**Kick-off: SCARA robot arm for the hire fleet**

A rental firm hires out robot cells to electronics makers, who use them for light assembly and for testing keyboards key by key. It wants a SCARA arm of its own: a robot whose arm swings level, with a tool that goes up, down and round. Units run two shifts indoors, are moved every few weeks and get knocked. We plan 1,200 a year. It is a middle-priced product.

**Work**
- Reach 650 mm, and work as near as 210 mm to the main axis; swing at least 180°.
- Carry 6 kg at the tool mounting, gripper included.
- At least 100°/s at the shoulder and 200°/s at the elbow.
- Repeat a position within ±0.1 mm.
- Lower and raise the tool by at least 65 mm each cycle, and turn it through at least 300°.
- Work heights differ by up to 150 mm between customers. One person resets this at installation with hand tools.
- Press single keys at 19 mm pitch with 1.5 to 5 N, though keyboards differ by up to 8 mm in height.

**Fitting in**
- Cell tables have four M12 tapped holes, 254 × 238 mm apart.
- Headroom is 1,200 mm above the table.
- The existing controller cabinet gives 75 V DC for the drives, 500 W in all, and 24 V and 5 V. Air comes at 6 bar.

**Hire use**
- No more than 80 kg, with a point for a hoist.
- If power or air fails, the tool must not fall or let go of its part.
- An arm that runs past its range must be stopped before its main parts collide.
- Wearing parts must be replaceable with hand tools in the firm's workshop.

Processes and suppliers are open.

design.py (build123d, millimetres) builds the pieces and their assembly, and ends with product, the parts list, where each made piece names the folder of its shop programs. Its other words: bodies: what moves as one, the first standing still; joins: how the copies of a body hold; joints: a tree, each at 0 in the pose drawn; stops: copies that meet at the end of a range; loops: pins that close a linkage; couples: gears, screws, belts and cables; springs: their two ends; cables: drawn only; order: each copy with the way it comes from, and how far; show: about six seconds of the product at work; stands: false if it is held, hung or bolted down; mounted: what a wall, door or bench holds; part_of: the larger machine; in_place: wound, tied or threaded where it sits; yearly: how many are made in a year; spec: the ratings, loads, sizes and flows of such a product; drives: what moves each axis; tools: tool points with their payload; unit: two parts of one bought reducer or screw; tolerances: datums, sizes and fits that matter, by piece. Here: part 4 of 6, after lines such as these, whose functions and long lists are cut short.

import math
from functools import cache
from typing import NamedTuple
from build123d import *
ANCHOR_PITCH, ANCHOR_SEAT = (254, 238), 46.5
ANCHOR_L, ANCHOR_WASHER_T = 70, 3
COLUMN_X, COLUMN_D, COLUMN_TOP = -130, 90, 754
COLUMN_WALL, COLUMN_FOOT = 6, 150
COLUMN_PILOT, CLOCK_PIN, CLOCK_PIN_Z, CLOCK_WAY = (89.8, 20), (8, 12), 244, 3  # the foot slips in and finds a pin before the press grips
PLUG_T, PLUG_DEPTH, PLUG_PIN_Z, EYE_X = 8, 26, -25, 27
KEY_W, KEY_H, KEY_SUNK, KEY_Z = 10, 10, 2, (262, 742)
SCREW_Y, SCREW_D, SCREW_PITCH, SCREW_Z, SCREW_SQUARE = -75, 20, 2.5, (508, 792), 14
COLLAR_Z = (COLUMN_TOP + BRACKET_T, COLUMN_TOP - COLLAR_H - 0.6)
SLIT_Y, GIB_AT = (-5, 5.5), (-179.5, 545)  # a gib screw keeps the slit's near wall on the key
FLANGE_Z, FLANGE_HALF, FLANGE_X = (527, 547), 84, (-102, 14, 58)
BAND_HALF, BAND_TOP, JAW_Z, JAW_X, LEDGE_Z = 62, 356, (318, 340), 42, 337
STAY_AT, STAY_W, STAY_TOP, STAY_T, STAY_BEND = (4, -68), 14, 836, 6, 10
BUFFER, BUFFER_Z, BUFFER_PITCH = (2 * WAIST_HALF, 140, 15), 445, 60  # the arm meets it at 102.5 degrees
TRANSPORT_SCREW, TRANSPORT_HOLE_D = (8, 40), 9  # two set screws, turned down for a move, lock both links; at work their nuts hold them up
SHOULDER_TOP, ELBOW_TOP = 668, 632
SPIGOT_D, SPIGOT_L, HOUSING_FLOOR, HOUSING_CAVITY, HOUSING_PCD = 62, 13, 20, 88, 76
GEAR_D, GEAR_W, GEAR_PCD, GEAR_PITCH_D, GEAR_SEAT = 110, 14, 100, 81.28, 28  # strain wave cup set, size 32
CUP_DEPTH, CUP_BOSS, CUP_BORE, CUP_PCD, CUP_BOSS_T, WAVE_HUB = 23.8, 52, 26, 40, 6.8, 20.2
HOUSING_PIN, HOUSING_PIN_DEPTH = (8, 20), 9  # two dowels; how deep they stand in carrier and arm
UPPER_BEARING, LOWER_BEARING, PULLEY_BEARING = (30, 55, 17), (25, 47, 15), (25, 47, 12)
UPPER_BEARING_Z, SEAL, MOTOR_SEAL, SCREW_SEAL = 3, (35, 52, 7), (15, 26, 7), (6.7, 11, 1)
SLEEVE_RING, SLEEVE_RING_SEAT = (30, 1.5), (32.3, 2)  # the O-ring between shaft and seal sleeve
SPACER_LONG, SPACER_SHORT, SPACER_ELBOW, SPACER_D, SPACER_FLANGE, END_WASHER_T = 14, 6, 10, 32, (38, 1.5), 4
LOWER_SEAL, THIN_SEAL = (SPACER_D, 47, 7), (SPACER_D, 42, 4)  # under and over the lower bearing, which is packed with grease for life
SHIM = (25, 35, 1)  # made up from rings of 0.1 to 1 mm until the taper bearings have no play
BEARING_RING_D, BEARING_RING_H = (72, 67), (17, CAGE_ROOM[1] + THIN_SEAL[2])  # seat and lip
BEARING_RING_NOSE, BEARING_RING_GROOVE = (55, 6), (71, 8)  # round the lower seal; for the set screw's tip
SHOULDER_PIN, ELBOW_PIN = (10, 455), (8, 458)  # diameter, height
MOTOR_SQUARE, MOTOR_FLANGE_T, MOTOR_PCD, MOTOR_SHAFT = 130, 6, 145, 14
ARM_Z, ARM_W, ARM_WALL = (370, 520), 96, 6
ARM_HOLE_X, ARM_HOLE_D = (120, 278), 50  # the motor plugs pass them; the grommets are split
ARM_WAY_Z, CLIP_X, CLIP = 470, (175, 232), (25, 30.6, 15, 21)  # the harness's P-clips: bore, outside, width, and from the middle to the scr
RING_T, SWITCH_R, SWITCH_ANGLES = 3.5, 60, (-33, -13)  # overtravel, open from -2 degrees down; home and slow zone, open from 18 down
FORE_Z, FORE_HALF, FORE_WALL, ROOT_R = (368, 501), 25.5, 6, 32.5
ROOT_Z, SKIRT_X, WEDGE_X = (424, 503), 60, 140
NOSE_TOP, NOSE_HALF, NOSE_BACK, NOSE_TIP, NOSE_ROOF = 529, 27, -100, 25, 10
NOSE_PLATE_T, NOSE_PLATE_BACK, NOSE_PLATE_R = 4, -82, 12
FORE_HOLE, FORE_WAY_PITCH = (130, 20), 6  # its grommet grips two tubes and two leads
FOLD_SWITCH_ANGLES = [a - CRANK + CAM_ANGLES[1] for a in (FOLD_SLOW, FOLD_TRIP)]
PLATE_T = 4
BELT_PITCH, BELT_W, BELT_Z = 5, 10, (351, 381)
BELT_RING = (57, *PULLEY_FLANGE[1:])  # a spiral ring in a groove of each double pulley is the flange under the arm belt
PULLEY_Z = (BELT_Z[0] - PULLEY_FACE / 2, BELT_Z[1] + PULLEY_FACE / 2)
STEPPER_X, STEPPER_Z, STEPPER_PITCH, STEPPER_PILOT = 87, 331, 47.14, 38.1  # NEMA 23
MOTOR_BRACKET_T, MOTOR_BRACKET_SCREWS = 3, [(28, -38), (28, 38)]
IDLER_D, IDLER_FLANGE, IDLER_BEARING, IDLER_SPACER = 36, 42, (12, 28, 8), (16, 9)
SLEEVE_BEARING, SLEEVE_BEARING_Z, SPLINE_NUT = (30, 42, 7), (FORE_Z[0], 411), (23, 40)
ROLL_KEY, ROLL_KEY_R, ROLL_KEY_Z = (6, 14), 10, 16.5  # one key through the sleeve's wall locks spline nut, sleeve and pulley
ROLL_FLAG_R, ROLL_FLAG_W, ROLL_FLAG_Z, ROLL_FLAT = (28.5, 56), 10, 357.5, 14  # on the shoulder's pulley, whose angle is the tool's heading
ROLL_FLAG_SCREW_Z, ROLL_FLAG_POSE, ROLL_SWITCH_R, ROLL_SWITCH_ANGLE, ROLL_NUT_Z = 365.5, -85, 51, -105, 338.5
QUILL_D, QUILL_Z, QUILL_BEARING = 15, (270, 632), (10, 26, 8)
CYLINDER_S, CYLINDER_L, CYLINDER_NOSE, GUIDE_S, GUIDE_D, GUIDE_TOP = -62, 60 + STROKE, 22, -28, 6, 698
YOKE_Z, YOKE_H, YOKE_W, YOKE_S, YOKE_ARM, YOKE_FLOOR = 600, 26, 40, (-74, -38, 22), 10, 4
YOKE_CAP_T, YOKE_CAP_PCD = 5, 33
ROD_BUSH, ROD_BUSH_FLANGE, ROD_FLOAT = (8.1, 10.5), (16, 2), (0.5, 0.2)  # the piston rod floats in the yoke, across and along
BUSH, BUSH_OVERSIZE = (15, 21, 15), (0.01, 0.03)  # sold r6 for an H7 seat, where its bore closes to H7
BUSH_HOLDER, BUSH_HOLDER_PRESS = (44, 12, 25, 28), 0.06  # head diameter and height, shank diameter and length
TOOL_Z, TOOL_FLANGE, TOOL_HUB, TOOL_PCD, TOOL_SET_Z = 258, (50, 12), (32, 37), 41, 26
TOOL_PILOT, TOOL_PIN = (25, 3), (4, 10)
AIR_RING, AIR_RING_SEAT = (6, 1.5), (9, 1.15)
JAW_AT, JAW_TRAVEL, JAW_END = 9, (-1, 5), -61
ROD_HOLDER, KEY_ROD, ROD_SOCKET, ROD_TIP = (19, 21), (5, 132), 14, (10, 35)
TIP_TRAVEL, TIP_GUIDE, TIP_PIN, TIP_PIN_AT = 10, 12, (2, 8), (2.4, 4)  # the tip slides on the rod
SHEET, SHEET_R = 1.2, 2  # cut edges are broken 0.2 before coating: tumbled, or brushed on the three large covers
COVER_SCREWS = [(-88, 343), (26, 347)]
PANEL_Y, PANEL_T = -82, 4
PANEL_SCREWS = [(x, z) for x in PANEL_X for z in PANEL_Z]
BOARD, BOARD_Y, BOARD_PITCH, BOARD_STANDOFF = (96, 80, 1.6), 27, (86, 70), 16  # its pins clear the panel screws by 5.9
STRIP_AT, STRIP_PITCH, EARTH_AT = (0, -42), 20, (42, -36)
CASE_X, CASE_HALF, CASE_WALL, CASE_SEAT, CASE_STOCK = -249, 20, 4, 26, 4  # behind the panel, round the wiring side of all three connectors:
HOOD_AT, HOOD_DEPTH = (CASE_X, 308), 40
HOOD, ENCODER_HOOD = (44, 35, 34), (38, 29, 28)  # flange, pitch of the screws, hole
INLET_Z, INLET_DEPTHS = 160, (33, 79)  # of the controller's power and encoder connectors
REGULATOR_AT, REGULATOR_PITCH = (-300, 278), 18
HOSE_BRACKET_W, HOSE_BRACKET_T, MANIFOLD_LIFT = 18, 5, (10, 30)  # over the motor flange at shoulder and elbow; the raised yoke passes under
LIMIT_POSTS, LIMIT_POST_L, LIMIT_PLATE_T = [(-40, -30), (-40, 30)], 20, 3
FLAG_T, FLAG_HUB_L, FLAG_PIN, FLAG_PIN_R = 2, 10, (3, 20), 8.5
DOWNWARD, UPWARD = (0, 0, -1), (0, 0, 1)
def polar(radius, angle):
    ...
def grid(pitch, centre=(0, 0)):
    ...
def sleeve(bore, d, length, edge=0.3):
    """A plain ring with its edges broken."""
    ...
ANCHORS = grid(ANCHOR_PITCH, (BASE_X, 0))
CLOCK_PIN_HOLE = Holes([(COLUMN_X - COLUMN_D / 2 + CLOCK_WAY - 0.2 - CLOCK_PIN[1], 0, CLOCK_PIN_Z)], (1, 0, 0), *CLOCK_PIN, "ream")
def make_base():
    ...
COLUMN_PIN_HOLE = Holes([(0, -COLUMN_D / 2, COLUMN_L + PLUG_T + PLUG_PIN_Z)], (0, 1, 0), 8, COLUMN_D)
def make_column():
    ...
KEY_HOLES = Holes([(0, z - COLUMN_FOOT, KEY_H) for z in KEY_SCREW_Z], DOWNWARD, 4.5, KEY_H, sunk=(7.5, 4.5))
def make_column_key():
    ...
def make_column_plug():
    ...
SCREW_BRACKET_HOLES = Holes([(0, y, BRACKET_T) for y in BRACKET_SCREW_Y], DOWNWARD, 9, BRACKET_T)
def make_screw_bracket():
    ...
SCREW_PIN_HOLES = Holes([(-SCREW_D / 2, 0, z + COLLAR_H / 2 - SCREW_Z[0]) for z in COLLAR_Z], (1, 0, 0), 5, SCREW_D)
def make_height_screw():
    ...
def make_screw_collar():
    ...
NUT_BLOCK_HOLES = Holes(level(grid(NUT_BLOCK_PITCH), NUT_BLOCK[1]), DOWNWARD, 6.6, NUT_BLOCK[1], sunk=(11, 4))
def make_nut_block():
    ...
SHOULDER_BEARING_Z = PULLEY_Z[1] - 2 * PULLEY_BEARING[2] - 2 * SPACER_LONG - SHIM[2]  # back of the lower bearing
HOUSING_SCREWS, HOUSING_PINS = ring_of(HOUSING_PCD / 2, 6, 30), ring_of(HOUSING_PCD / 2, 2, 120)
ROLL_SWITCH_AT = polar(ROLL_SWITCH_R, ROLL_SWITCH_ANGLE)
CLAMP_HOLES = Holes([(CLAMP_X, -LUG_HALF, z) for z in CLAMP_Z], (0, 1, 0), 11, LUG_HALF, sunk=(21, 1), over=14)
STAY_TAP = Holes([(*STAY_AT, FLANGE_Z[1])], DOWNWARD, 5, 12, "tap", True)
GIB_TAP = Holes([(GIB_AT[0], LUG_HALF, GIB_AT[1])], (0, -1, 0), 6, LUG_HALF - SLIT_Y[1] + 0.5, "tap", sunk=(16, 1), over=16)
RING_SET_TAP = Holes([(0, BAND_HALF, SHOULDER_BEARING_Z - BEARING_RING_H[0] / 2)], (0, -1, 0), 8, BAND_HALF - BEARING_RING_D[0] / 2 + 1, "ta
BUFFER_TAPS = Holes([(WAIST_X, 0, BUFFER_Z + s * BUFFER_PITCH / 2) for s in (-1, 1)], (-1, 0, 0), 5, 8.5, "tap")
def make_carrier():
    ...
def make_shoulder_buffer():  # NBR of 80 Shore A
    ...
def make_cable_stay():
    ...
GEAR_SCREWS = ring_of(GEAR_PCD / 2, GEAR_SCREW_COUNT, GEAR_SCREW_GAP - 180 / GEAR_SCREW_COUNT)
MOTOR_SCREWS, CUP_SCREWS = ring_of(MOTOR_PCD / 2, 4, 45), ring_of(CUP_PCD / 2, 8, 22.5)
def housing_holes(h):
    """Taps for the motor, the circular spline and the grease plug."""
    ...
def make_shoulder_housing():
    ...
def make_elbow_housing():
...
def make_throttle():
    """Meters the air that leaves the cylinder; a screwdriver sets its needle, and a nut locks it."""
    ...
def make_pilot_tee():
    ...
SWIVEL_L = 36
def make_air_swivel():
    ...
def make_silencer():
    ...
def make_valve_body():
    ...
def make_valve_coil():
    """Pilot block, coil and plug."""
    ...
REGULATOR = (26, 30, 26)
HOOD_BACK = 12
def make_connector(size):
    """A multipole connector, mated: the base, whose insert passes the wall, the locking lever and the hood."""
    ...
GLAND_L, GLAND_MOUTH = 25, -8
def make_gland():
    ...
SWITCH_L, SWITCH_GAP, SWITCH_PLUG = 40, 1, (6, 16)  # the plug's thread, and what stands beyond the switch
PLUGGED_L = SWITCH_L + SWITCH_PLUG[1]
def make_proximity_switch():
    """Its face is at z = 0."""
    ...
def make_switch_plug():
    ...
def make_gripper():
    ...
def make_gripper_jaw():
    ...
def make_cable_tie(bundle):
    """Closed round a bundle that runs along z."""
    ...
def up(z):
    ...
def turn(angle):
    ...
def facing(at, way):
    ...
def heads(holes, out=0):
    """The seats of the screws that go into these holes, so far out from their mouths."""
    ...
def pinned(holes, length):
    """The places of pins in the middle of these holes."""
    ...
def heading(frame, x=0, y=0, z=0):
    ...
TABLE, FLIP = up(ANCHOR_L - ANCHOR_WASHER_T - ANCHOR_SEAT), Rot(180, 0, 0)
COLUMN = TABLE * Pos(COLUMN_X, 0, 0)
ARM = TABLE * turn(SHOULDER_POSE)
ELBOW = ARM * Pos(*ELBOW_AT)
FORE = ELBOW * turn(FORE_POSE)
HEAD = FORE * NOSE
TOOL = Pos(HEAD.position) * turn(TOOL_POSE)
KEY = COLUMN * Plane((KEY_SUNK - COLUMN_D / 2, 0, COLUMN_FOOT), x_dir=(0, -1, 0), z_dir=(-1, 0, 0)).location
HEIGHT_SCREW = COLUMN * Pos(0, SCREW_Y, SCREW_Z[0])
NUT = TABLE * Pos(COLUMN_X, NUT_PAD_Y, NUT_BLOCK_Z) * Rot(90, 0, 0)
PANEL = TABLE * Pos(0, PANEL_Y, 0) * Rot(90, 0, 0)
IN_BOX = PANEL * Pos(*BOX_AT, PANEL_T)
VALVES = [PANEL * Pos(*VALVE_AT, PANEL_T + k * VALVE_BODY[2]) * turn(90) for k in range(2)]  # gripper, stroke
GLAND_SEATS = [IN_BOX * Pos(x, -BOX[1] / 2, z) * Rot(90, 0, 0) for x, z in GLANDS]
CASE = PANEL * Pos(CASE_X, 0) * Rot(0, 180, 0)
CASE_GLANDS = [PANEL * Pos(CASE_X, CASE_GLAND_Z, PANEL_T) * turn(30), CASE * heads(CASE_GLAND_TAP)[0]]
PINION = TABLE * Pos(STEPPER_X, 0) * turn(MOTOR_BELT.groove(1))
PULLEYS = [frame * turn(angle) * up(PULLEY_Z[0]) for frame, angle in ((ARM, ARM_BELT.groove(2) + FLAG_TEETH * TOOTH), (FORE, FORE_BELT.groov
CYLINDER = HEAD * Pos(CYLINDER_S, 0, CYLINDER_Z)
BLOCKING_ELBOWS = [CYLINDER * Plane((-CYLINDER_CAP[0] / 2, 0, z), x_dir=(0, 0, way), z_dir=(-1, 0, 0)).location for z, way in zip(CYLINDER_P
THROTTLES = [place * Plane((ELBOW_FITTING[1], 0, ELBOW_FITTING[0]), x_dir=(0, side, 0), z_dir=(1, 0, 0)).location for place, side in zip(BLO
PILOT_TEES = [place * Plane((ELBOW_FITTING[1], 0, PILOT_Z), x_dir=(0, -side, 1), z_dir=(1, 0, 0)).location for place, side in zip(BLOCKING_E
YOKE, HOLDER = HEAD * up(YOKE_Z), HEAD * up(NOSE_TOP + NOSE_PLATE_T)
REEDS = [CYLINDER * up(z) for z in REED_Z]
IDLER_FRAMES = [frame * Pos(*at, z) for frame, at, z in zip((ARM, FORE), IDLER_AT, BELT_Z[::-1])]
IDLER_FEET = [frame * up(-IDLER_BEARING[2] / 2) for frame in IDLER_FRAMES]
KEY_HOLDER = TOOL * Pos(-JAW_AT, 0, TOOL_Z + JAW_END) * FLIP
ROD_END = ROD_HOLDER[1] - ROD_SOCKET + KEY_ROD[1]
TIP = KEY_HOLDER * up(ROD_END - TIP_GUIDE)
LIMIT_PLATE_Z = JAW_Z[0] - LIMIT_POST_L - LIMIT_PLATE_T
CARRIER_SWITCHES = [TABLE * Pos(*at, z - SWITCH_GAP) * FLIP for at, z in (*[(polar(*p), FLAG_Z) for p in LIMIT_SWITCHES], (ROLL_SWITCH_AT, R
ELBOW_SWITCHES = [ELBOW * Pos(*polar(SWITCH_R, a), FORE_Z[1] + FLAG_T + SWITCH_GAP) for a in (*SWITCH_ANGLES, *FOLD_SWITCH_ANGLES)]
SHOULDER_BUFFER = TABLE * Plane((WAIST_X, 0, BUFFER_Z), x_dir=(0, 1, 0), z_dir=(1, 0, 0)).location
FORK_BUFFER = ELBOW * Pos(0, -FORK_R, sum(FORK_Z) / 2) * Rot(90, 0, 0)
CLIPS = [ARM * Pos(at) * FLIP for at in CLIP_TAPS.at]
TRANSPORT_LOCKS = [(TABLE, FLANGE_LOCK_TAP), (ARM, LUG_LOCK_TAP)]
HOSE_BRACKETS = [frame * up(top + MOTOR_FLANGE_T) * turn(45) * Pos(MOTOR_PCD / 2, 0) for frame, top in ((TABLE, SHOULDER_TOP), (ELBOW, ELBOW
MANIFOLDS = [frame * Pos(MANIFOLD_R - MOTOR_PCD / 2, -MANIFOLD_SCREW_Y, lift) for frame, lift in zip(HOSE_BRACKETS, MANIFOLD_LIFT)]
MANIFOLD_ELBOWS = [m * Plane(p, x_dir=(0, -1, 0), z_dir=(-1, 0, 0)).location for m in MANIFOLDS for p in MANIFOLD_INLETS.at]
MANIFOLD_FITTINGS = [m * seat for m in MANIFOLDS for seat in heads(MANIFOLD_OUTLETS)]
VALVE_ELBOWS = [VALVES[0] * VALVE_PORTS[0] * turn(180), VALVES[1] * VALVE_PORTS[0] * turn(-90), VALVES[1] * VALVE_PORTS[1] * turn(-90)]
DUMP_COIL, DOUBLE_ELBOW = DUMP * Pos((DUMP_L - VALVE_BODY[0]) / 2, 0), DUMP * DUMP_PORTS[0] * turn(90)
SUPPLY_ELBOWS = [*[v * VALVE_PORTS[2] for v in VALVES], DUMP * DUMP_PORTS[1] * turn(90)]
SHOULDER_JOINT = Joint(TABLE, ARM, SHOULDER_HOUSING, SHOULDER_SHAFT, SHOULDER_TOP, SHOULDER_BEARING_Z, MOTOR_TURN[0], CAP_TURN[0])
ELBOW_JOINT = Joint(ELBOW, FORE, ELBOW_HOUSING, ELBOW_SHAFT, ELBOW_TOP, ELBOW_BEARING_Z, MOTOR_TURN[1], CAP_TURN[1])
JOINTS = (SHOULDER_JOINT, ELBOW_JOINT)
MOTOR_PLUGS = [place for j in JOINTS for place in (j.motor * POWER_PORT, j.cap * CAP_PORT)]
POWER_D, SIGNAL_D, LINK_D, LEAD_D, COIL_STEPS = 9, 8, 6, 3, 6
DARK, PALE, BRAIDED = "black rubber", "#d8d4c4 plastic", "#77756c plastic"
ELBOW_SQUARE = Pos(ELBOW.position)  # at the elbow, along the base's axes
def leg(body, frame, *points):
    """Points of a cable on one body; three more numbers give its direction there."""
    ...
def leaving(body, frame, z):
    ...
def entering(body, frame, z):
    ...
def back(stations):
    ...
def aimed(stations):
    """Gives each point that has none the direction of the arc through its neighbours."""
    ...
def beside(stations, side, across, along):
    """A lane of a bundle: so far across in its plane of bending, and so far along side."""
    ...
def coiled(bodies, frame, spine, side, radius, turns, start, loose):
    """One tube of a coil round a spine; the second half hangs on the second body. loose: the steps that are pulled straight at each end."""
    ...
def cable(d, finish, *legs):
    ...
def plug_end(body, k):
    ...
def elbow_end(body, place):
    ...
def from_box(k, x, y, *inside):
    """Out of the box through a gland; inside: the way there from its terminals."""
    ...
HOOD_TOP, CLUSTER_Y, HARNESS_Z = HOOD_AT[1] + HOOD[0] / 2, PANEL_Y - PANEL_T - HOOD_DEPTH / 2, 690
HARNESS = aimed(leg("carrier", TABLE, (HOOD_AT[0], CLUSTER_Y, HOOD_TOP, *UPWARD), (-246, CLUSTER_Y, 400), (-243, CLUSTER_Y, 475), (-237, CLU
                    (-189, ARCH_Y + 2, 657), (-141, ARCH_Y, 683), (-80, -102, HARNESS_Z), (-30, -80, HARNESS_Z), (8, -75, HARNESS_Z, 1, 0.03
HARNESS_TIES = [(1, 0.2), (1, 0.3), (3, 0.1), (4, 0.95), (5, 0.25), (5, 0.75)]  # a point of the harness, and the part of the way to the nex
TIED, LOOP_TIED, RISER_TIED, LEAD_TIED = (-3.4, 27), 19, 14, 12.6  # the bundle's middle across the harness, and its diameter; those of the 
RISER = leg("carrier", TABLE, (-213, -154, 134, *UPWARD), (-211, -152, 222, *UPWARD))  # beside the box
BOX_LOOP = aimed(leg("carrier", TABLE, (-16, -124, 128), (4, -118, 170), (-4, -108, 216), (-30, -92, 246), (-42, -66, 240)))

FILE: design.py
TO_MANIFOLDS = [aimed(leg("carrier", TABLE, (90, -6, 699, 0.15, 1, 0.55))), aimed(leg("upper arm", ELBOW_SQUARE, (58, -74, 700, 1, 0.6, -0.5)))]
LOOP_SIDE, LINK_DEPTH = (0.6, 1, 0.3), 34
ARM_SIDE, ARM_BEND = heading(ARM, y=1), 42
THROUGH_ARM = leg("upper arm", ARM, (ARM_HOLE_X[0], 0, 526, *DOWNWARD), (ARM_HOLE_X[0], 0, ARM_WAY_Z + ARM_BEND, *DOWNWARD),
                  (ARM_HOLE_X[0] + ARM_BEND, 0, ARM_WAY_Z, 1, 0, 0), (ARM_HOLE_X[1] - ARM_BEND, 0, ARM_WAY_Z, 1, 0, 0),
                  (ARM_HOLE_X[1], 0, ARM_WAY_Z + ARM_BEND, *UPWARD), (ARM_HOLE_X[1], 0, 526, *UPWARD))
LEAD_SLACK = leg("upper arm", ARM, (122, -34, 546), (168, -30, 528), (198, -6, 526), (178, 16, 532), (142, 4, 552))  # paid out as the shoulder swings round
ROUND_ELBOW = leg("upper arm", ELBOW_SQUARE, (-74, 25, 580), (-88, -45, 618), (-78, -76, 672), (-30, -80, 705), (12, -80, 713))
SLUNG = leg("upper arm", ELBOW_SQUARE, (-72, 30, 566), (-80, -30, 596), (-60, -84, 588)) + leg("forearm", FORE, (15, -86, 554), (86, -88, 537), (140, -88, 538))
FORE_GROMMET, FORE_WAYS = FORE * Pos(FORE_HOLE[0], 0, FORE_Z[1]), grid((FORE_WAY_PITCH, FORE_WAY_PITCH))
SHOULDER_COIL = [(103, 72, 636), (108, 30, 606), (100, -25, 584), (86, -68, 570)]
ELBOW_COIL = [(120, -40, 618), (115, -52, 562), (122, -57, 526), (146, -57, 517), (170, -52, 538), (177, -45, 570)]
SHOULDER_LOOSE, ELBOW_LOOSE = [(0, 0), (4, 2), (0, 4)], [(5, 2), (5, 0), (3, 2)]


def harness(across, along):
    return beside(HARNESS, (0, 1, 0), across, along)


def tie_at(stations, k, part):
    _, ends, ways = zip(*stations[k:k + 2])
    curve = Edge.make_spline(list(ends), list(ways))
    return Plane(curve @ part, x_dir=Vector(0, 1, 0).cross(curve % part), z_dir=curve % part).location


def tie_on(station):
    _, at, way = station
    return facing(at, way)


def into_forearm(k):
    return leg("forearm", FORE_GROMMET, (*FORE_WAYS[k], 5, *DOWNWARD), (*FORE_WAYS[k], -10, *DOWNWARD))


def in_arm(across, along):
    return beside(THROUGH_ARM, ARM_SIDE, across, along)


def round_shoulder(across, along):
    return leg("carrier", TABLE, (*polar(88 - along, -50), HARNESS_Z + across), (*polar(92 - along, -20), HARNESS_Z + across))


def to_elbow_motor(d, along, side, *last):
    slack = leg("carrier", TABLE, (118 - along, -6, 676), (146 - along, -4, 634)) + leg("upper arm", TABLE, (130 - along, -52, 596), (94 - along, -84, 570))
    return cable(d, DARK, harness(-4.6, along), round_shoulder(-4.6, along), slack, in_arm(side, 6), *last)


def air_line(k):
    """Its three tubes: from the valve to the first manifold, on to the second, and on to the cylinder or the quill."""
    lane, out = 4.4 * (k - 1), -144 - 5 * k
    bend = (-263, -117, 134) if k == 0 else (-264, out, 166 + 19 * k, *UPWARD)
    first_tube = cable(TUBE_D, DARK, back(elbow_end("carrier", VALVE_ELBOWS[k])), leg("carrier", TABLE, bend, *[(-256, -141, 160, *UPWARD)] * (k == 0), (-268 - 4 * k, out + 2, 270), (-246, -135 - lane, 345)),
                       harness(-11.3, -lane)[1:], round_shoulder(-11.3, -lane), beside(TO_MANIFOLDS[0], UPWARD, 0.7 * lane, 0.7 * lane), elbow_end("carrier", MANIFOLD_ELBOWS[k]))
    second_tube = cable(TUBE_D, DARK, leaving("carrier", MANIFOLD_FITTINGS[k], FITTING_L), coiled(("carrier", "upper arm"), TABLE, SHOULDER_COIL, UPWARD, 15, 11, 120 * k, SHOULDER_LOOSE[k]),
                        in_arm(lane, -1.5), beside(ROUND_ELBOW, (0.5, 1, 0), lane / 2, -2 * (k == 1) + 2), beside(TO_MANIFOLDS[1], UPWARD, 0, lane), elbow_end("upper arm", MANIFOLD_ELBOWS[3 + k]))
    if k == 0:
        end = leg("forearm", FORE, (170, -5, 615)) + leg("quill", FORE, (186, 28, 646), (216, 52, 640), (240, 84, 642), (256, 90, 668), (252, 80, 692)) + entering("quill", TOOL, QUILL_Z[1] + SWIVEL_L)
    else:
        r, y = 18 + 6 * k, -24 - 8 * k
        ring = [(170 + r * math.cos(a), y + 2 * a, 612 + r * math.sin(a), -math.sin(a), 0.08, math.cos(a)) for a in (math.tau * i / 6 for i in range(10))]
        end = leg("forearm", FORE, *ring, (134, 9 - 6 * k, 550)) + into_forearm(4 - k)
        end += leg("forearm", FORE, (131, 2, 445, *DOWNWARD)) * (k == 1) + leg("forearm", PILOT_TEES[2 - k], (INLINE_BRANCH[1], 0, INLINE_BRANCH[0], -1, 0, 0))
    third_tube = cable(TUBE_D, DARK, leaving("upper arm", MANIFOLD_FITTINGS[3 + k], FITTING_L), coiled(("upper arm", "forearm"), FORE, ELBOW_COIL, (0, 1, 0), 20, 13, 120 * k, ELBOW_LOOSE[k]), end)
    return first_tube, second_tube, third_tube


def port_tube(k):
    """From the tee on the other port's elbow to this port's throttle; the two cross."""
    start, end = leaving("forearm", PILOT_TEES[1 - k], INLINE_L), entering("forearm", THROTTLES[k], INLINE_L)
    middle = -(CYLINDER_CAP[0] + ELBOW_FITTING[0] + PILOT_Z) / 2, TUBE_D * (0.5 - k), -CYLINDER_L / 2
    return cable(TUBE_D, DARK, start, leg("forearm", CYLINDER, (*middle, 1.4, 0, 1 - 2 * k)), end)


def sensor_lead(k):
    """To the elbow's two front switches, the cylinder's two, and the elbow's two at the fold."""
    row, lane = (0, 3.2 * k - 4.8) if k < 4 else (3, 3.2 * k - 14.4)
    down = leg("carrier", TABLE, (32 - row, -86 + lane, 640), (40 - row, -92 + lane, 584)) + beside(LEAD_SLACK, UPWARD, lane, row)
    if k < 2:
        end = beside(ROUND_ELBOW[:4], (0.5, 1, 0), -7 - 4 * k, -7) + leg("upper arm", ELBOW_SQUARE, (10 + 3 * k, -90, 679 + 3 * k), (26 + 6 * k, -88, 644), (16 + 14 * k, -74, 604))
        end += entering("upper arm", ELBOW_SWITCHES[k], PLUGGED_L)
    elif k < 4:
        end = beside(SLUNG, (0.5, 1, 0), 9 * k - 22.5, 0) + leg("forearm", FORE, (205, -60, 548), (190, -8, 556), (138, 20 * k - 50, 540))
        end += into_forearm(k - 2) + leg("forearm", FORE, *[(125, -2, 468)] * (k == 3), (150, -7, 478 - 10 * k, 1, 0, -0.1), (172, -6, 476 - 10 * k))
        end += leg("forearm", REEDS[1], (-16, -14, -31), (0, -14, -11, *UPWARD)) if k == 2 else leg("forearm", REEDS[0], (-16, -14, 30), (0, -14, 11, *DOWNWARD))
    else:
        end = leg("upper arm", ARM, (320, 18, 590) if k == 4 else (315, 4, 582)) + entering("upper arm", ELBOW_SWITCHES[k - 2], PLUGGED_L)
    climb = harness(-15.2 - row, lane) if k < 4 else harness(-8.5, 6 * lane)[:7] + harness(-15.2 - row, lane)[8:]
    return cable(LEAD_D, PALE, climb, down, in_arm(lane, -6 - row), end)


def limit_lead(k):
    """To the shoulder's three switches and the roll's."""
    x, y, _ = CARRIER_SWITCHES[k].position
    lane = 3.2 * k - 4.8
    return cable(LEAD_D, DARK, from_box(5, *grid((3.2, 3.2))[k], (42, BOARD_Y - lane, BOARD_EDGE[1], *UPWARD), (40, 14 - lane, 44), (38 + lane / 2, -20, 58)),
                 leg("carrier", TABLE, (-62, -140 + lane, 108)), beside(BOX_LOOP, LOOP_SIDE, *polar(5.2, 210 + 40 * k))[:3], beside(BOX_LOOP, LOOP_SIDE, 1.1 * lane, -3)[3:4 + (k < 3)],
                 leg("carrier", TABLE, (x - 20, y - 4, 222) if k < 3 else (-30, -59, 256)), entering("carrier", CARRIER_SWITCHES[k], PLUGGED_L))


def valve_lead(k):
    """To the gripper's valve, the stroke's, and the dump valve."""
    start = from_box((1, 4, 1)[k], (-2.2, 0, 2.2)[k], 0, (11 * k - 2, *BOARD_EDGE, *UPWARD), (5 * k - 2, -36, (46, 60, 46)[k]))
    way = leg("carrier", TABLE, (-160, (-131, -163, -126)[k], (108, 112, 104)[k])) + beside(RISER, (0, 1, 0), *polar(5.1, (180, 232, 128)[k]))
    over = (((-220, -150, 276), (-252, -135, 284), (-268, -112, 278)), ((-222, -153, 271), (-246, -140, 280), (-262, -122, 275)),
            ((-208, -124, 266), (-214, -76, 278), (-222, -30, 294), (-250, -22, 314), (-274, -24, 313)))[k]
    return cable(4, PALE, start, way, leg("carrier", TABLE, *over), leg("carrier", (*VALVES, DUMP_COIL)[k], (76, 27.5, 9, -1, 0, 0)))


def from_inlet(k, u, v):
    return leg("carrier", CASE, (CASE_SEAT - HOOD_BACK, INLET_Z + u, INLET_DEPTHS[k] + v, -1, 0, 0))


def to_harness(x, v):
    """Up the connector case to the harness connector's back."""
    depth = LINK_DEPTH + v
    return leg("carrier", CASE, (x, 236, depth, 0, 1, 0), (x, HOOD_AT[1] - 26, depth, 0, 1, 0), (x, HOOD_AT[1] + v, HOOD_BACK - PANEL_T, *DOWNWARD))


def link_cable(k, side):
    """A motor's cores inside the case: power from the controller connector, encoder and tachogenerator from the encoder connector."""
    if k == 0:
        return cable(LINK_D, DARK, from_inlet(0, 3.5 * side - 6, 0), leg("carrier", CASE, (3.5 * side - 10, 180, 33, 0, 1, 0)), to_harness(3.25 * side - 10, 0))
    return cable(LINK_D, DARK, from_inlet(1, 3.5 * side, 0), leg("carrier", CASE, (3 * side - 10, 174 + 3 * side, 60), (3.5 * side + 5, 202, 37)), to_harness(3.25 * side + 10, 0))


def supply_tube(k):
    """From the dump valve, round the case, to a valve."""
    start = leg("carrier", DOUBLE_ELBOW, (ELBOW_FITTING[1], 0, DOUBLE_Z[k], 1, 0, 0))
    way = leg("carrier", PANEL, (-230, 234, -58 - 7 * k), (-219 + 5 * k, 254, -32), (-217 + 5 * k, 263 + 5 * k, -4), (-214 + 2 * k, 240, 13 + 17 * k))
    return cable(TUBE_D, DARK, start, way, elbow_end("carrier", SUPPLY_ELBOWS[k]))


def core(d, finish, k, x, y, *inside):
    """From where a cable's sheath ends, at a gland's inner mouth, to a terminal."""
    return cable(d, finish, leg("carrier", GLAND_SEATS[k], (x, y, GLAND_MOUTH, *DOWNWARD)), leg("carrier", IN_BOX, *inside))


def stepper_phase(k):
    """Its two cores, which meet on the terminal strip."""
    x, y, z, colour = 10 * k - 25, STRIP_AT[1], SHEET + 4.5, ("red", "blue", "green", "black")[k] + " plastic"
    return (core(1.6, colour, 0, 1.7 * k - 2.5, -2, (x / 2 - 19, -65, 16), (x, y - 9.5, z, 0, 1, 0)),
            core(1.6, colour, 2, 1.6 * k - 2.4, 0, (x / 2 + 17, y - 12, 30), (x + 2, y + 16, 25), (x, y + 24, 14, *DOWNWARD), (x, y + 9.5, z, 0, -1, 0)))


BOARD_EDGE, AIR_Z = (BOARD_Y - BOARD[1] / 2 + 6, BOARD_STANDOFF + BOARD[2]), PANEL_T + REGULATOR[2] / 2
INLET_X, NEAR_Y, FAR_Y = CASE_X - CASE_SEAT, *(PANEL_Y + depth for depth in INLET_DEPTHS)
CABLES = [
    cable(POWER_D, DARK, harness(4.6, 4.6)[:7], leg("carrier", TABLE, (-105, -95, 707, 1, 2.2, 0.9)), plug_end("carrier", 0)),
    cable(SIGNAL_D, DARK, harness(4.6, -4.6)[:7], leg("carrier", TABLE, (-80, -116, 711), (-36, -96, 731, 0.75, 0.6, 0.2)), plug_end("carrier", 1)),
    to_elbow_motor(POWER_D, 4.6, 4.8, leg("upper arm", ARM, (294, 30, 578), (314, 96, 610), (322, 114, 652)), plug_end("upper arm", 2)),
    to_elbow_motor(SIGNAL_D, -4.4, -4.4, leg("upper arm", ARM, (298, -12, 590), (316, -26, 670)), plug_end("upper arm", 3)),
    *[tube for k in range(3) for tube in air_line(k)],
    *[port_tube(k) for k in range(2)],
    *[sensor_lead(k) for k in range(6)],
    *[limit_lead(k) for k in range(4)],
    *[valve_lead(k) for k in range(3)],
    cable(7, DARK, from_box(2, 0, 0), leg("carrier", TABLE, (-60, -118, 104)), beside(BOX_LOOP, LOOP_SIDE, 0, 3)[:3],
          leg("carrier", TABLE, (-22, -86, 228), (-24, -58, 217), (0, -40, 210), (26, -22, 236), (STEPPER_X - STEPPER_SQUARE / 2, -10, STEPPER_Z - 68, 1, 0, 0))),
    cable(10, DARK, from_box(0, 0, 0), leg("carrier", TABLE, (-189, -134, 102, -1.2, -1, 0)), beside(RISER, (0, 1, 0), 2.1, 0),
          leg("carrier", TABLE, (-234, -144, 260)), entering("carrier", CASE_GLANDS[0], GLAND_L), entering("carrier", CASE_GLANDS[0], GLAND_MOUTH)),
    cable(LINK_D, DARK, entering("carrier", CASE_GLANDS[0], GLAND_MOUTH), leg("carrier", CASE, (0, 246, 24, 0, -1, 0), (-7, 186, 24, 0, -1, 0)), back(from_inlet(0, 4, -9))),
    *[wire for k in range(4) for wire in stepper_phase(k)],
    core(2.5, "#9bb020 plastic", 0, 2.5, 1.5, (-14, -66, 24), (30, -68, 8), (EARTH_AT[0], EARTH_AT[1] - 14, SHEET + 2, 0, 1, 0)),
    core(5, DARK, 0, -1.5, 1.5, (-44, -30, 38), (-42, 16, 50), (-26, BOARD_Y + 24, 46), (-20, 2 * BOARD_Y - BOARD_EDGE[0], BOARD_EDGE[1], *DOWNWARD)),
    cable(7, DARK, from_box(3, 0, 0, (-24, *BOARD_EDGE, *UPWARD), (-32, -34, 56)), leg("carrier", TABLE, (-180, -146, 98), (-214, -116, 88), (-238, -78, 83), (-248, -44, 85)),
          entering("carrier", CASE_GLANDS[1], GLAND_L), entering("carrier", CASE_GLANDS[1], GLAND_MOUTH), leg("carrier", CASE, (2, 176, 42), (-1, 206, 31)), to_harness(0, 0)),
    *[link_cable(k, side) for k in range(2) for side in (-1, 1)],
    cable(TUBE_D, DARK, leg("carrier", PANEL, (REGULATOR_AT[0] - 21, 274, AIR_Z, -1, 0, 0), (-350, 266, 14), (-356, 240, 8), (-334, 221, 0)), elbow_end("carrier", SUPPLY_ELBOWS[2])),
    *[supply_tube(k) for k in range(2)],
    # the air supply and the two conduits hang over the table's edge, and rise with the carrier
    cable(6, "white plastic", leg("carrier", PANEL, (REGULATOR_AT[0], REGULATOR_AT[1] - 23, AIR_Z, 0, -1, 0), (-298, 234, 34, 0.15, -0.3, 1), (-286, 196, 69), (-300, 90, 73), (-345, 3, 80))),
    cable(26, BRAIDED, leg("carrier", TABLE, (INLET_X - HOOD_DEPTH, FAR_Y, INLET_Z, -1, 0, -0.2), (-365, FAR_Y, 126), (-384, FAR_Y, 60), (-384, FAR_Y, 13))),
    cable(22, BRAIDED, leg("carrier", TABLE, (INLET_X - 27, NEAR_Y, INLET_Z - HOOD[0] / 2, -0.15, 0, -1), (-322, NEAR_Y, 63), (-335, NEAR_Y, 11))),
]
TIES = [tie_at(harness(TIED[0], 0), *place) for place in HARNESS_TIES]
LOOP_TIES = [TABLE * Plane((33, -73.6, 683.5), x_dir=(-0.1, 1, 0), z_dir=(1, 0.1, 0)).location * turn(180),
             *[tie_at(beside(ROUND_ELBOW, (0.5, 1, 0), -4.5, -2.5), *place) for place in ((1, 0.15), (3, 0.08))]]
LEAD_TIES = [tie_on(station) for station in (BOX_LOOP[1], beside(BOX_LOOP, LOOP_SIDE, 0, -3)[3], *TO_MANIFOLDS[0], *TO_MANIFOLDS[1])]


if __name__ == "__main__":
    anchor, clamp_washer, collar, pulley_inner, pulley_outer = make_anchor_bolt(), make_washer(10.5, 20, 2), make_screw_collar(), make_inner_ring(PULLEY_BEARING), make_outer_ring(PULLEY_BEARING)
    anchor_washer, shim, wave_washer, panel_spacer = make_washer(13, 37, ANCHOR_WASHER_T), make_washer(*SHIM), make_washer(5.3, 20, 1.2), make_washer(6.4, 12, -BAND_HALF - PANEL_Y)
    bearing_ring, pulley_flange, idler_spacer, screw_seal, air_ring = make_bearing_ring(), make_pulley_flange(), make_idler_spacer(), make_washer(*SCREW_SEAL), make_o_ring(*AIR_RING)
    joint_seal, motor_seal, o_ring, grease_plug = make_shaft_seal(SEAL), make_shaft_seal(MOTOR_SEAL), make_o_ring(GEAR_D - 4, 2), make_grease_plug()
    upper_cup, upper_cone, lower_cup, lower_cone = make_taper_cup(UPPER_TAPER), make_taper_cone(UPPER_TAPER), make_taper_cup(LOWER_TAPER), make_taper_cone(LOWER_TAPER)
    circular_spline, flexspline, wave_generator = make_circular_spline(), make_flexspline(), make_wave_generator()
    servo_case, front_bearing, rear_bearing, magnet, brush = make_servo_case(), make_servo_bearing(0), make_servo_bearing(1), make_servo_magnet(), make_servo_brush()
    servo_shaft, armature, tacho, encoder_disc, encoder_board = make_servo_shaft(), make_servo_armature(), make_tachogenerator(), make_encoder_disc(), make_encoder_board()
    encoder_cap, motor_plug, encoder_plug, motor_key = make_encoder_cap(), make_motor_plug(), make_encoder_plug(), make_feather_key(*MOTOR_KEY)
    long_spacer, belt_ring, double_pulley, housing_pin = make_long_spacer(), make_washer(*BELT_RING), make_double_pulley(), make_dowel(*HOUSING_PIN)
    lower_seal, thin_seal, sleeve_ring, buffer_washer = make_shaft_seal(LOWER_SEAL), make_shaft_seal(THIN_SEAL), make_o_ring(*SLEEVE_RING), make_washer(5.3, 10, 1)
    switch_plug, p_clip, connector, loop_tie, lead_tie = make_switch_plug(), make_p_clip(), make_connector(HOOD), make_cable_tie(LOOP_TIED), make_cable_tie(LEAD_TIED)
    blocking_elbow, throttle, pilot_tee = make_blocking_elbow(), make_throttle(), make_pilot_tee()
    idler, eccentric, idler_inner, idler_outer = make_idler(), make_idler_eccentric(), make_inner_ring(IDLER_BEARING), make_outer_ring(IDLER_BEARING)
    sleeve_inner, sleeve_outer, quill_inner, quill_outer = make_inner_ring(SLEEVE_BEARING), make_outer_ring(SLEEVE_BEARING), make_quill_inner_ring(), make_quill_outer_ring()
    switch, thin_nut, limit_post, arm_grommet = make_proximity_switch(), make_nut(8, 13, 4), make_limit_post(), make_grommet(ARM_HOLE_D, 32, ARM_WALL)
    manifold, fitting, small_elbow, large_elbow, silencer = make_hose_manifold(), make_push_in_fitting(), make_push_in_elbow(6, 10), make_push_in_elbow(G18, 12), make_silencer()

    valve_body, valve_coil, gland, gland_nut, clinch_nut = make_valve_body(), make_valve_coil(), make_gland(), make_nut(16, 22, 5), make_clinch_nut(4)
    standoff, reed_switch, jaw, collar_pin, tie = make_washer(3, 4.2, BOARD_STANDOFF), make_reed_switch(), make_gripper_jaw(), make_spring_pin(5, 28, 1), make_cable_tie(TIED[1])

    transport_screw = make_set_screw(*TRANSPORT_SCREW)

    assembly = Compound(children=[
        TABLE * make_base(),  # Base-1
        *[TABLE * Pos(*at, ANCHOR_SEAT) * anchor_washer for at in ANCHORS],  # Anchor washer
        *[TABLE * Pos(*at, ANCHOR_SEAT + ANCHOR_WASHER_T) * anchor for at in ANCHORS],  # Anchor bolt
        TABLE * pinned(CLOCK_PIN_HOLE, CLOCK_PIN[1])[0] * make_dowel(*CLOCK_PIN),  # Clock pin-1
        COLUMN * up(COLUMN_FOOT) * make_column(),  # Column-1
        KEY * make_column_key(),  # Column key-1
        *[KEY * seat * make_cap_screw(4, 10) for seat in heads(KEY_HOLES)],  # Key screw
        COLUMN * up(COLUMN_TOP) * make_column_plug(),  # Column plug-1
        COLUMN * up(COLUMN_FOOT) * pinned(COLUMN_PIN_HOLE, 85)[0] * FLIP * make_spring_pin(8, 85, 1.5),  # Plug pin-1
        COLUMN * Pos(EYE_X, 0, COLUMN_TOP) * make_eye_bolt(),  # Eye bolt-1
        COLUMN * up(COLUMN_TOP) * make_screw_bracket(),  # Screw bracket-1
        *[COLUMN * up(COLUMN_TOP) * seat * make_cap_screw(8, 25) for seat in heads(SCREW_BRACKET_HOLES)],  # Bracket screw
        HEIGHT_SCREW * make_height_screw(),  # Height screw-1
        *[COLUMN * Pos(0, SCREW_Y, z) * collar for z in COLLAR_Z],  # Screw collar
        *[HEIGHT_SCREW * place * FLIP * collar_pin for place in pinned(SCREW_PIN_HOLES, 28)],  # Collar pin

        TABLE * make_carrier(),  # Carrier-1
        *[TABLE * seat * clamp_washer for seat in heads(CLAMP_HOLES)],  # Clamp washer
        *[TABLE * seat * make_cap_screw(10, 50) for seat in heads(CLAMP_HOLES, 2)],  # Clamp bolt
        TABLE * facing((GIB_AT[0], KEY_W / 2 + 25, GIB_AT[1]), (0, 1, 0)) * make_set_screw(6, 25),  # Gib screw-1
        TABLE * heads(GIB_TAP)[0] * make_nut(6, 10, 3),  # Gib nut-1
        NUT * make_nut_block(),  # Nut block-1
        *[NUT * seat * make_cap_screw(6, 35) for seat in heads(NUT_BLOCK_HOLES)],  # Nut block screw
        TABLE * Pos(*STAY_AT, FLANGE_Z[1]) * make_cable_stay(),  # Cable stay-1
        TABLE * heads(STAY_TAP, STAY_T)[0] * make_cap_screw(5, 16),  # Stay screw-1
        *[frame * heads(tap, TRANSPORT_SCREW[1] + 2 - tap.depth)[0] * transport_screw for frame, tap in TRANSPORT_LOCKS],  # Transport screw
        *[frame * heads(tap)[0] * thin_nut for frame, tap in TRANSPORT_LOCKS],  # Transport nut
        SHOULDER_BUFFER * make_shoulder_buffer(),  # Shoulder buffer-1
        *[TABLE * seat * buffer_washer for seat in heads(BUFFER_TAPS, BUFFER[2])],  # Buffer washer
        *[TABLE * seat * make_button_screw(5, 25) for seat in heads(BUFFER_TAPS, BUFFER[2] + 1)],  # Buffer screw

        TABLE * up(SHOULDER_JOINT.foot) * make_shoulder_housing(),  # Shoulder housing-1
        ELBOW * up(ELBOW_JOINT.foot) * make_elbow_housing(),  # Elbow housing-1
        *[j.fixed * Pos(*at, z - HOUSING_PIN_DEPTH) * housing_pin for j, z in zip(JOINTS, (FLANGE_Z[1], ARM_Z[1])) for at in HOUSING_PINS],  # Housing pin
        *[j.fixed * Pos(*at, j.foot + HOUSING_FLOOR) * screw_seal for j in JOINTS for at in HOUSING_SCREWS],  # Screw seal
        *[j.fixed * Pos(*at, j.foot + HOUSING_FLOOR + SCREW_SEAL[2]) * make_cap_screw(6, 35) for j in JOINTS for at in HOUSING_SCREWS],  # Housing screw
        *[j.fixed * up(j.foot) * heads(housing_holes(j.housing)[2])[0] * grease_plug for j in JOINTS],  # Grease plug
        *[j.fixed * up(j.foot - SPIGOT_L) * joint_seal for j in JOINTS],  # Joint seal
        *[j.fixed * up(j.foot + UPPER_BEARING_Z) * upper_cup for j in JOINTS],  # Upper bearing cup
        *[j.moving * up(j.foot + UPPER_BEARING_Z) * upper_cone for j in JOINTS],  # Upper bearing cone
        *[j.fixed * up(j.lower_bearing) * bearing_ring for j in JOINTS],  # Bearing ring
        TABLE * facing((0, BEARING_RING_GROOVE[0] / 2 + 25, RING_SET_TAP.at[0][2]), (0, 1, 0)) * make_set_screw(8, 25),  # Ring set screw-1
        *[j.fixed * up(j.lower_bearing - BEARING_RING_H[0] - BEARING_RING_NOSE[1]) * lower_seal for j in JOINTS],  # Lower seal
        *[j.fixed * up(j.lower_bearing + BEARING_RING_H[1]) * FLIP * thin_seal for j in JOINTS],  # Thin seal
        *[j.moving * up(j.lower_bearing + spacer) * shim for j, spacer in zip(JOINTS, (SPACER_LONG, SPACER_ELBOW))],  # Preload shim
        *[j.fixed * up(j.lower_bearing) * FLIP * lower_cup for j in JOINTS],  # Lower bearing cup
        *[j.moving * up(j.lower_bearing) * FLIP * lower_cone for j in JOINTS],  # Lower bearing cone
        ARM * make_shoulder_shaft(),  # Shoulder shaft-1
        FORE * make_elbow_shaft(),  # Elbow shaft-1
        ARM * up(ARM_Z[1]) * make_shoulder_sleeve(),  # Shoulder sleeve-1
        FORE * up(ROOT_Z[1]) * make_elbow_sleeve(),  # Elbow sleeve-1
        *[j.moving * up(j.foot + UPPER_BEARING_Z - SLEEVE_RING_SEAT[1] / 2) * sleeve_ring for j in JOINTS],  # Sleeve O-ring
        ARM * pinned(ARM_PIN_HOLE, 80)[0] * FLIP * make_spring_pin(SHOULDER_PIN[0], 80, 2),  # Shoulder pin-1
        FORE * pinned(ROOT_PIN_HOLE, 60)[0] * FLIP * make_spring_pin(ELBOW_PIN[0], 60, 1.5),  # Elbow pin-1
        ARM * up(PULLEY_Z[1]) * make_short_spacer(),  # Short spacer-1
        FORE * up(ELBOW_BEARING_Z) * make_root_spacer(),  # Root spacer-1
        FORE * up(PULLEY_Z[1]) * make_pulley_spacer(),  # Pulley spacer-1
        *[place * long_spacer for place in (*[j.moving * up(PULLEY_BEARING_Z[1] - SPACER_LONG) for j in JOINTS], ARM * up(SHOULDER_BEARING_Z))],  # Long spacer
        ARM * up(FLAG_Z + FLAG_T) * make_flag_hub(),  # Flag hub-1
        ARM * Pos(FLAG_PIN_R, 0, FLAG_PIN_Z) * make_dowel(*FLAG_PIN),  # Flag pin-1
        ARM * up(FLAG_Z) * FLIP * make_cap_screw(8, 25),  # Flag screw-1
        FORE * up(STACK_END[1] - END_WASHER_T) * make_end_washer(),  # End washer-1
        FORE * up(STACK_END[1] - END_WASHER_T) * FLIP * make_cap_screw(8, 20),  # End screw-1

        TABLE * up(SHOULDER_TOP - GEAR_SEAT) * circular_spline,  # Shoulder circular spline-1
        ARM * up(SHOULDER_TOP - GEAR_SEAT) * flexspline,  # Shoulder flexspline-1
        SHOULDER_JOINT.motor * up(-GEAR_SEAT) * wave_generator,  # Shoulder wave generator-1
        ELBOW * up(ELBOW_TOP - GEAR_SEAT) * circular_spline,  # Elbow circular spline-1
        FORE * up(ELBOW_TOP - GEAR_SEAT) * flexspline,  # Elbow flexspline-1
        ELBOW_JOINT.motor * up(-GEAR_SEAT) * wave_generator,  # Elbow wave generator-1
        *[j.fixed * Pos(*at, j.top - GEAR_SEAT + GEAR_W) * make_cap_screw(5, 25) for j in JOINTS for at in GEAR_SCREWS],  # Gear screw
        *[j.moving * Pos(*at, j.shaft.face + CUP_BOSS_T) * make_cap_screw(8, 20) for j in JOINTS for at in CUP_SCREWS],  # Cup screw
        *[j.motor * Pos(0, MOTOR_SHAFT / 2 - 3, MOTOR_KEY_Z) * Rot(-90, 0, 0) * motor_key for j in JOINTS],  # Motor key
        *[j.motor * up(-GEAR_SEAT) * FLIP * wave_washer for j in JOINTS],  # Wave generator washer
        *[j.motor * up(-GEAR_SEAT - 1.2) * FLIP * make_cap_screw(5, 12) for j in JOINTS],  # Wave generator screw

        *[j.motor * servo_case for j in JOINTS],  # Servo case
        *[j.motor * up(MOTOR_BEARINGS[0][2]) * front_bearing for j in JOINTS],  # Servo front bearing
        *[j.motor * up(MOTOR_BEARINGS[1][2]) * rear_bearing for j in JOINTS],  # Servo rear bearing
        *[j.motor * turn(a) * up(31) * magnet for j in JOINTS for a in range(0, 360, 90)],  # Servo magnet
        *[j.motor * turn(a) * brush for j in JOINTS for a in range(0, 360, 90)],  # Servo brush
        *[j.motor * servo_shaft for j in JOINTS],  # Servo shaft
        *[j.motor * armature for j in JOINTS],  # Servo armature
        *[j.cap * up(TACHO_Z[0]) * tacho for j in JOINTS],  # Tachogenerator
        *[j.motor * up(DISC_Z) * encoder_disc for j in JOINTS],  # Encoder disc
        *[j.cap * up(TACHO_Z[1]) * encoder_board for j in JOINTS],  # Encoder board
        *[j.cap * encoder_cap for j in JOINTS],  # Encoder cap
        *[j.motor * up(MOTOR_SEAL[2] - PILOT_L) * FLIP * motor_seal for j in JOINTS],  # Motor seal
        *[j.motor * up(-PILOT_L / 2) * o_ring for j in JOINTS],  # Motor O-ring
        *[j.fixed * Pos(*at, j.top + MOTOR_FLANGE_T) * make_cap_screw(8, 20) for j in JOINTS for at in MOTOR_SCREWS[1:]],  # Motor screw
        *[place * up(HOSE_BRACKET_T) * make_cap_screw(8, 25) for place in HOSE_BRACKETS],  # Hose bracket screw
        *[place * motor_plug for place in MOTOR_PLUGS[::2]],  # Motor plug
        *[place * encoder_plug for place in MOTOR_PLUGS[1::2]],  # Encoder plug

        ARM * up(FLAG_Z) * make_limit_flag(),  # Limit flag-1
        *[TABLE * Pos(*at, JAW_Z[0]) * FLIP * limit_post for at in LIMIT_POSTS],  # Limit post
        TABLE * up(LIMIT_PLATE_Z) * make_limit_plate(),  # Limit plate-1
        *[TABLE * Pos(*at, LIMIT_PLATE_Z) * FLIP * make_cap_screw(5, 10) for at in LIMIT_POSTS],  # Limit plate screw
        ELBOW * up(ARM_Z[1]) * make_switch_ring(),  # Switch ring-1
        *[place * switch for place in CARRIER_SWITCHES + ELBOW_SWITCHES],  # Proximity switch
        *[place * up(SWITCH_L) * switch_plug for place in CARRIER_SWITCHES + ELBOW_SWITCHES],  # Switch plug
        *[TABLE * Pos(*polar(*at), LIMIT_PLATE_Z + z) * thin_nut for z in (-4, LIMIT_PLATE_T) for at in LIMIT_SWITCHES],  # Switch nut
        *[ELBOW * Pos(*polar(SWITCH_R, a), ARM_Z[1] + z) * turn(a + 30) * thin_nut for z in (-4, RING_T) for a in SWITCH_ANGLES],  # Switch nut
        *[ARM * Pos(at) * turn(a + 30) * thin_nut for at, a in zip(FOLD_SWITCH_TAPS.at, FOLD_SWITCH_ANGLES)],  # Fold switch nut
        TABLE * Pos(*ROLL_SWITCH_AT, ROLL_NUT_Z) * thin_nut,  # Roll switch nut-1
        FORE * up(FORE_Z[1]) * make_elbow_cam(),  # Elbow cam-1
        *[FORE * seat * make_button_screw(4, 8) for seat in heads(CAM_TAPS, FLAG_T)],  # Cam screw
        PULLEYS[0] * up(ROLL_FLAG_Z - PULLEY_Z[0]) * make_roll_flag(),  # Roll flag-1
        PULLEYS[0] * heads(ROLL_FLAG_TAP, FLAG_T)[0] * make_button_screw(4, 8),  # Roll flag screw-1

        ARM * make_upper_arm(),  # Upper arm-1
        *[ARM * seat * make_cap_screw(10, 40) for seat in heads(ARM_CLAMP_HOLES)],  # Arm clamp screw
        ARM * heads(FOLD_BUFFER_TAP)[0] * make_fold_buffer(),  # Fold buffer-1
        FORK_BUFFER * make_elbow_buffer(),  # Elbow buffer-1
        *[place * p_clip for place in CLIPS],  # P-clip
        *[place * up(CLIP_LEGS) * make_cap_screw(6, 12) for place in CLIPS],  # Clip screw
        ARM * up(ARM_Z[0] - SHEET) * make_arm_cover(),  # Arm cover-1
        *[ARM * seat * make_button_screw(4, 8) for seat in heads(ARM_COVER_TAPS, SHEET)],  # Arm cover screw
        *[ARM * Pos(x, 0, ARM_Z[1]) * arm_grommet for x in ARM_HOLE_X],  # Arm grommet
        FORE * make_forearm(),  # Forearm-1
        *[FORE * seat * make_cap_screw(5, 25) for seat in heads(ROOT_HOLES)],  # Root screw
        FORE * up(FORE_Z[0] - PLATE_T) * make_forearm_plate(),  # Forearm plate-1
        *[FORE * seat * make_button_screw(4, 12) for seat in heads(PLATE_TAPS, PLATE_T)],  # Plate screw
        FORE * make_nose_cover(),  # Nose cover-1
        *[FORE * seat * make_button_screw(4, 8) for seat in heads(KNEE_TAPS, SHEET) + heads(TIP_TAPS, SHEET)],  # Nose cover screw
        FORE_GROMMET * make_grommet(FORE_HOLE[1], TUBE_D, FORE_WALL, FORE_WAYS),  # Forearm grommet-1

        TABLE * make_motor_bracket(),  # Motor bracket-1
        *[TABLE * Pos(*at, JAW_Z[0] - MOTOR_BRACKET_T) * FLIP * make_cap_screw(5, 12) for at in MOTOR_BRACKET_SCREWS],  # Motor bracket screw
        TABLE * Pos(STEPPER_X, 0, STEPPER_Z) * make_stepper(),  # Stepper-1
        PINION * up(STEPPER_Z) * make_stepper_rotor(),  # Stepper rotor-1
        *[TABLE * Pos(*at, STEPPER_Z + MOTOR_BRACKET_T) * make_clinch_nut(5) for at in STEPPER_SCREWS],  # Bracket clinch nut
        *[TABLE * Pos(*at, STEPPER_Z - STEPPER_FLANGE) * FLIP * make_cap_screw(5, 12) for at in STEPPER_SCREWS],  # Stepper screw
        PINION * up(PINION_Z) * make_pinion(),  # Pinion-1
        PINION * facing((8.5, 0, PINION_Z + 3), (1, 0, 0)) * make_set_screw(4, 5),  # Pinion screw-1
        *[place * double_pulley for place in PULLEYS],  # Double pulley
        *[place * pulley_flange for place in (*PULLEYS, TOOL * up(PULLEY_Z[0]), PULLEYS[0] * up(DOUBLE_PULLEY_L) * FLIP)],  # Pulley flange
        *[place * up(BELT_RING_Z) * belt_ring for place in PULLEYS],  # Belt ring
        *[j.moving * up(z) * pulley_inner for j in JOINTS for z in PULLEY_BEARING_Z],  # Pulley bearing inner ring
        *[j.moving * up(z) * pulley_outer for j in JOINTS for z in PULLEY_BEARING_Z],  # Pulley bearing outer ring
        *[frame * idler for frame in IDLER_FRAMES],  # Idler
        *[foot * idler_inner for foot in IDLER_FEET],  # Idler bearing inner ring
        *[foot * idler_outer for foot in IDLER_FEET],  # Idler bearing outer ring
        *[foot * eccentric for foot in IDLER_FEET],  # Idler eccentric
        *[foot * up(IDLER_BEARING[2]) * idler_spacer for foot in IDLER_FEET],  # Idler spacer
        *[foot * heads(ECCENTRIC_HOLE)[0] * make_cap_screw(5, 30) for foot in IDLER_FEET],  # Idler screw
        TABLE * up(BELT_Z[0]) * make_belt(MOTOR_BELT),  # Motor belt-1
        ARM * up(BELT_Z[1]) * make_belt(ARM_BELT),  # Arm belt-1
        FORE * up(BELT_Z[0]) * make_belt(FORE_BELT),  # Forearm belt-1
        TABLE * make_louvred_cover(),  # Louvred cover-1
        TABLE * make_cover_lid(),  # Cover lid-1
        *[TABLE * facing((COVER_SCREWS[1][0], s * (BAND_HALF - SHEET), COVER_SCREWS[1][1]), (0, -s, 0)) * clinch_nut for s in (-1, 1)],  # Lid clinch nut
        *[TABLE * facing((x, s * (BAND_HALF + SHEET), z), (0, s, 0)) * make_button_screw(4, 8) for s in (-1, 1) for x, z in COVER_SCREWS],  # Cover screw

        TOOL * up(PULLEY_Z[0]) * make_spline_sleeve(),  # Spline sleeve-1
        *[TOOL * up(z) * sleeve_inner for z in SLEEVE_BEARING_Z],  # Sleeve bearing inner ring
        *[TOOL * up(z) * sleeve_outer for z in SLEEVE_BEARING_Z],  # Sleeve bearing outer ring
        TOOL * up(SLEEVE_BEARING_Z[0] + SLEEVE_BEARING[2]) * make_sleeve_spacer(),  # Sleeve spacer-1
        TOOL * up(SLEEVE_BEARING_Z[0] + SLEEVE_BEARING[2]) * make_outer_spacer(),  # Outer spacer-1
        TOOL * up(PULLEY_Z[0]) * make_roll_pulley(),  # Roll pulley-1
        TOOL * Pos(ROLL_KEY_R, 0, PULLEY_Z[0] + ROLL_KEY_Z) * Plane.YZ.location * make_feather_key(*ROLL_KEY),  # Roll key-1
        TOOL * up(PULLEY_Z[0]) * make_roll_nut(),  # Roll nut-1
        TOOL * up(PULLEY_Z[0]) * make_spline_nut(),  # Spline nut-1
        TOOL * make_quill(),  # Quill-1
        HEAD * up(NOSE_TOP) * make_nose_plate(),  # Nose plate-1
        HOLDER * make_bush_holder(),  # Bush holder-1
        HOLDER * up(BUSH_HOLDER[1] - BUSH[2]) * sleeve(BUSH[0] + BUSH_OVERSIZE[0], BUSH[1] + BUSH_OVERSIZE[1], BUSH[2]),  # Quill bush-1
        HEAD * Pos(GUIDE_S, 0, NOSE_TOP) * make_guide_rod(),  # Guide rod-1
        CYLINDER * make_air_cylinder(),  # Air cylinder-1
        CYLINDER * make_piston_rod(),  # Piston rod-1
        *[place * turn(180) * reed_switch for place in REEDS],  # Reed switch
        CYLINDER * up(NOSE_ROOF + NOSE_PLATE_T) * make_nut(CYLINDER_NOSE, 27, 6),  # Cylinder nut-1
        *[place * blocking_elbow for place in BLOCKING_ELBOWS],  # Blocking elbow
        *[place * throttle for place in THROTTLES],  # Throttle
        *[place * pilot_tee for place in PILOT_TEES],  # Pilot tee
        YOKE * make_yoke(),  # Yoke-1
        YOKE * Pos(CYLINDER_S, 0, YOKE_H - YOKE_ARM) * make_rod_bush(),  # Rod bush-1

        YOKE * Pos(CYLINDER_S, 0, YOKE_H + ROD_FLOAT[1]) * make_washer(8.4, 16, 1.6),  # Rod washer-1
        *[YOKE * Pos(CYLINDER_S, 0, z) * thin_nut for z in (YOKE_H - YOKE_ARM - ROD_BUSH_FLANGE[1] - 4, YOKE_H + ROD_FLOAT[1] + 1.6)],  # Rod nut
        *[YOKE * up(YOKE_FLOOR + k * QUILL_BEARING[2]) * quill_inner for k in range(2)],  # Quill bearing inner ring
        *[YOKE * up(YOKE_FLOOR + k * QUILL_BEARING[2]) * quill_outer for k in range(2)],  # Quill bearing outer ring
        TOOL * up(QUILL_NECK + 2 * QUILL_BEARING[2]) * make_washer(10.1, 16, 1),  # Quill shim-1
        TOOL * up(QUILL_NECK + 2 * QUILL_BEARING[2] + 1) * make_nut(10, 16, 5),  # Quill nut-1
        YOKE * up(YOKE_H) * make_yoke_cap(),  # Yoke cap-1
        *[YOKE * seat * make_cap_screw(3, 12) for seat in heads(YOKE_TAPS, YOKE_CAP_T)],  # Yoke cap screw
        TOOL * up(QUILL_Z[1]) * make_air_swivel(),  # Air swivel-1

        TOOL * up(TOOL_Z) * make_tool_flange(),  # Tool flange-1
        TOOL * facing((QUILL_D / 2 + 7.5, 0, TOOL_Z + TOOL_SET_Z), (1, 0, 0)) * make_set_screw(6, 8),  # Tool set screw-1
        TOOL * up(TOOL_Z) * heads(TOOL_CLAMP_HOLE)[0] * make_cap_screw(5, 16),  # Tool clamp screw-1
        TOOL * Pos(TOOL_PCD / 2, 0, TOOL_Z - TOOL_PIN[1] / 2) * make_dowel(*TOOL_PIN),  # Tool pin-1
        *[TOOL * up(TOOL_Z + z) * air_ring for z in AIR_RING_Z],  # Air O-ring
        TOOL * up(TOOL_Z) * make_gripper(),  # Gripper-1
        *[TOOL * Pos(s * JAW_AT, 0, TOOL_Z) * jaw for s in (-1, 1)],  # Gripper jaw
        *[TOOL * Pos(*at, TOOL_Z + TOOL_FLANGE[1]) * make_cap_screw(4, 20) for at in TOOL_SCREWS],  # Gripper screw
        KEY_HOLDER * make_rod_holder(),  # Rod holder-1
        KEY_HOLDER * up(ROD_HOLDER[1] - ROD_SOCKET) * make_key_rod(),  # Key rod-1
        KEY_HOLDER * facing((KEY_ROD[0] / 2 + 6, 0, ROD_SET_Z), (1, 0, 0)) * make_set_screw(4, 6),  # Rod set screw-1
        TIP * make_rod_tip(),  # Rod tip-1
        TIP * pinned(TIP_PIN_HOLE, TIP_PIN[1])[0] * FLIP * make_spring_pin(*TIP_PIN, 0.4),  # Tip pin-1
        KEY_HOLDER * up(ROD_END) * make_tip_spring(),  # Tip spring-1

        HOSE_BRACKETS[0] * make_shoulder_hose_bracket(),  # Shoulder hose bracket-1
        HOSE_BRACKETS[1] * make_elbow_hose_bracket(),  # Elbow hose bracket-1
        *[place * manifold for place in MANIFOLDS],  # Hose manifold
        *[m * seat * make_cap_screw(5, 12) for m in MANIFOLDS for seat in heads(MANIFOLD_TAPS, HOSE_BRACKET_T)],  # Manifold screw
        *[m * seat * make_pan_screw(3, 6) for m in MANIFOLDS for holes in MANIFOLD_STUDS for seat in heads(holes)],  # Corner screw
        *[place * small_elbow for place in MANIFOLD_ELBOWS],  # Manifold elbow
        *[place * fitting for place in MANIFOLD_FITTINGS],  # Manifold fitting

        *[PANEL * Pos(*at) * FLIP * panel_spacer for at in PANEL_SCREWS],  # Panel spacer
        PANEL * make_valve_panel(),  # Valve panel-1
        CASE * make_connector_case(),  # Connector case-1
        *[CASE * seat * make_cap_screw(4, 12) for seat in heads(CASE_TAPS, PANEL_T)],  # Case screw
        IN_BOX * make_junction_box(),  # Junction box-1
        *[IN_BOX * Pos(*at, SHEET) * make_cap_screw(6, 35) for at in BOX_SCREWS],  # Panel screw
        *[IN_BOX * Pos(*at) * standoff for at in BOARD_POSTS],  # Board standoff
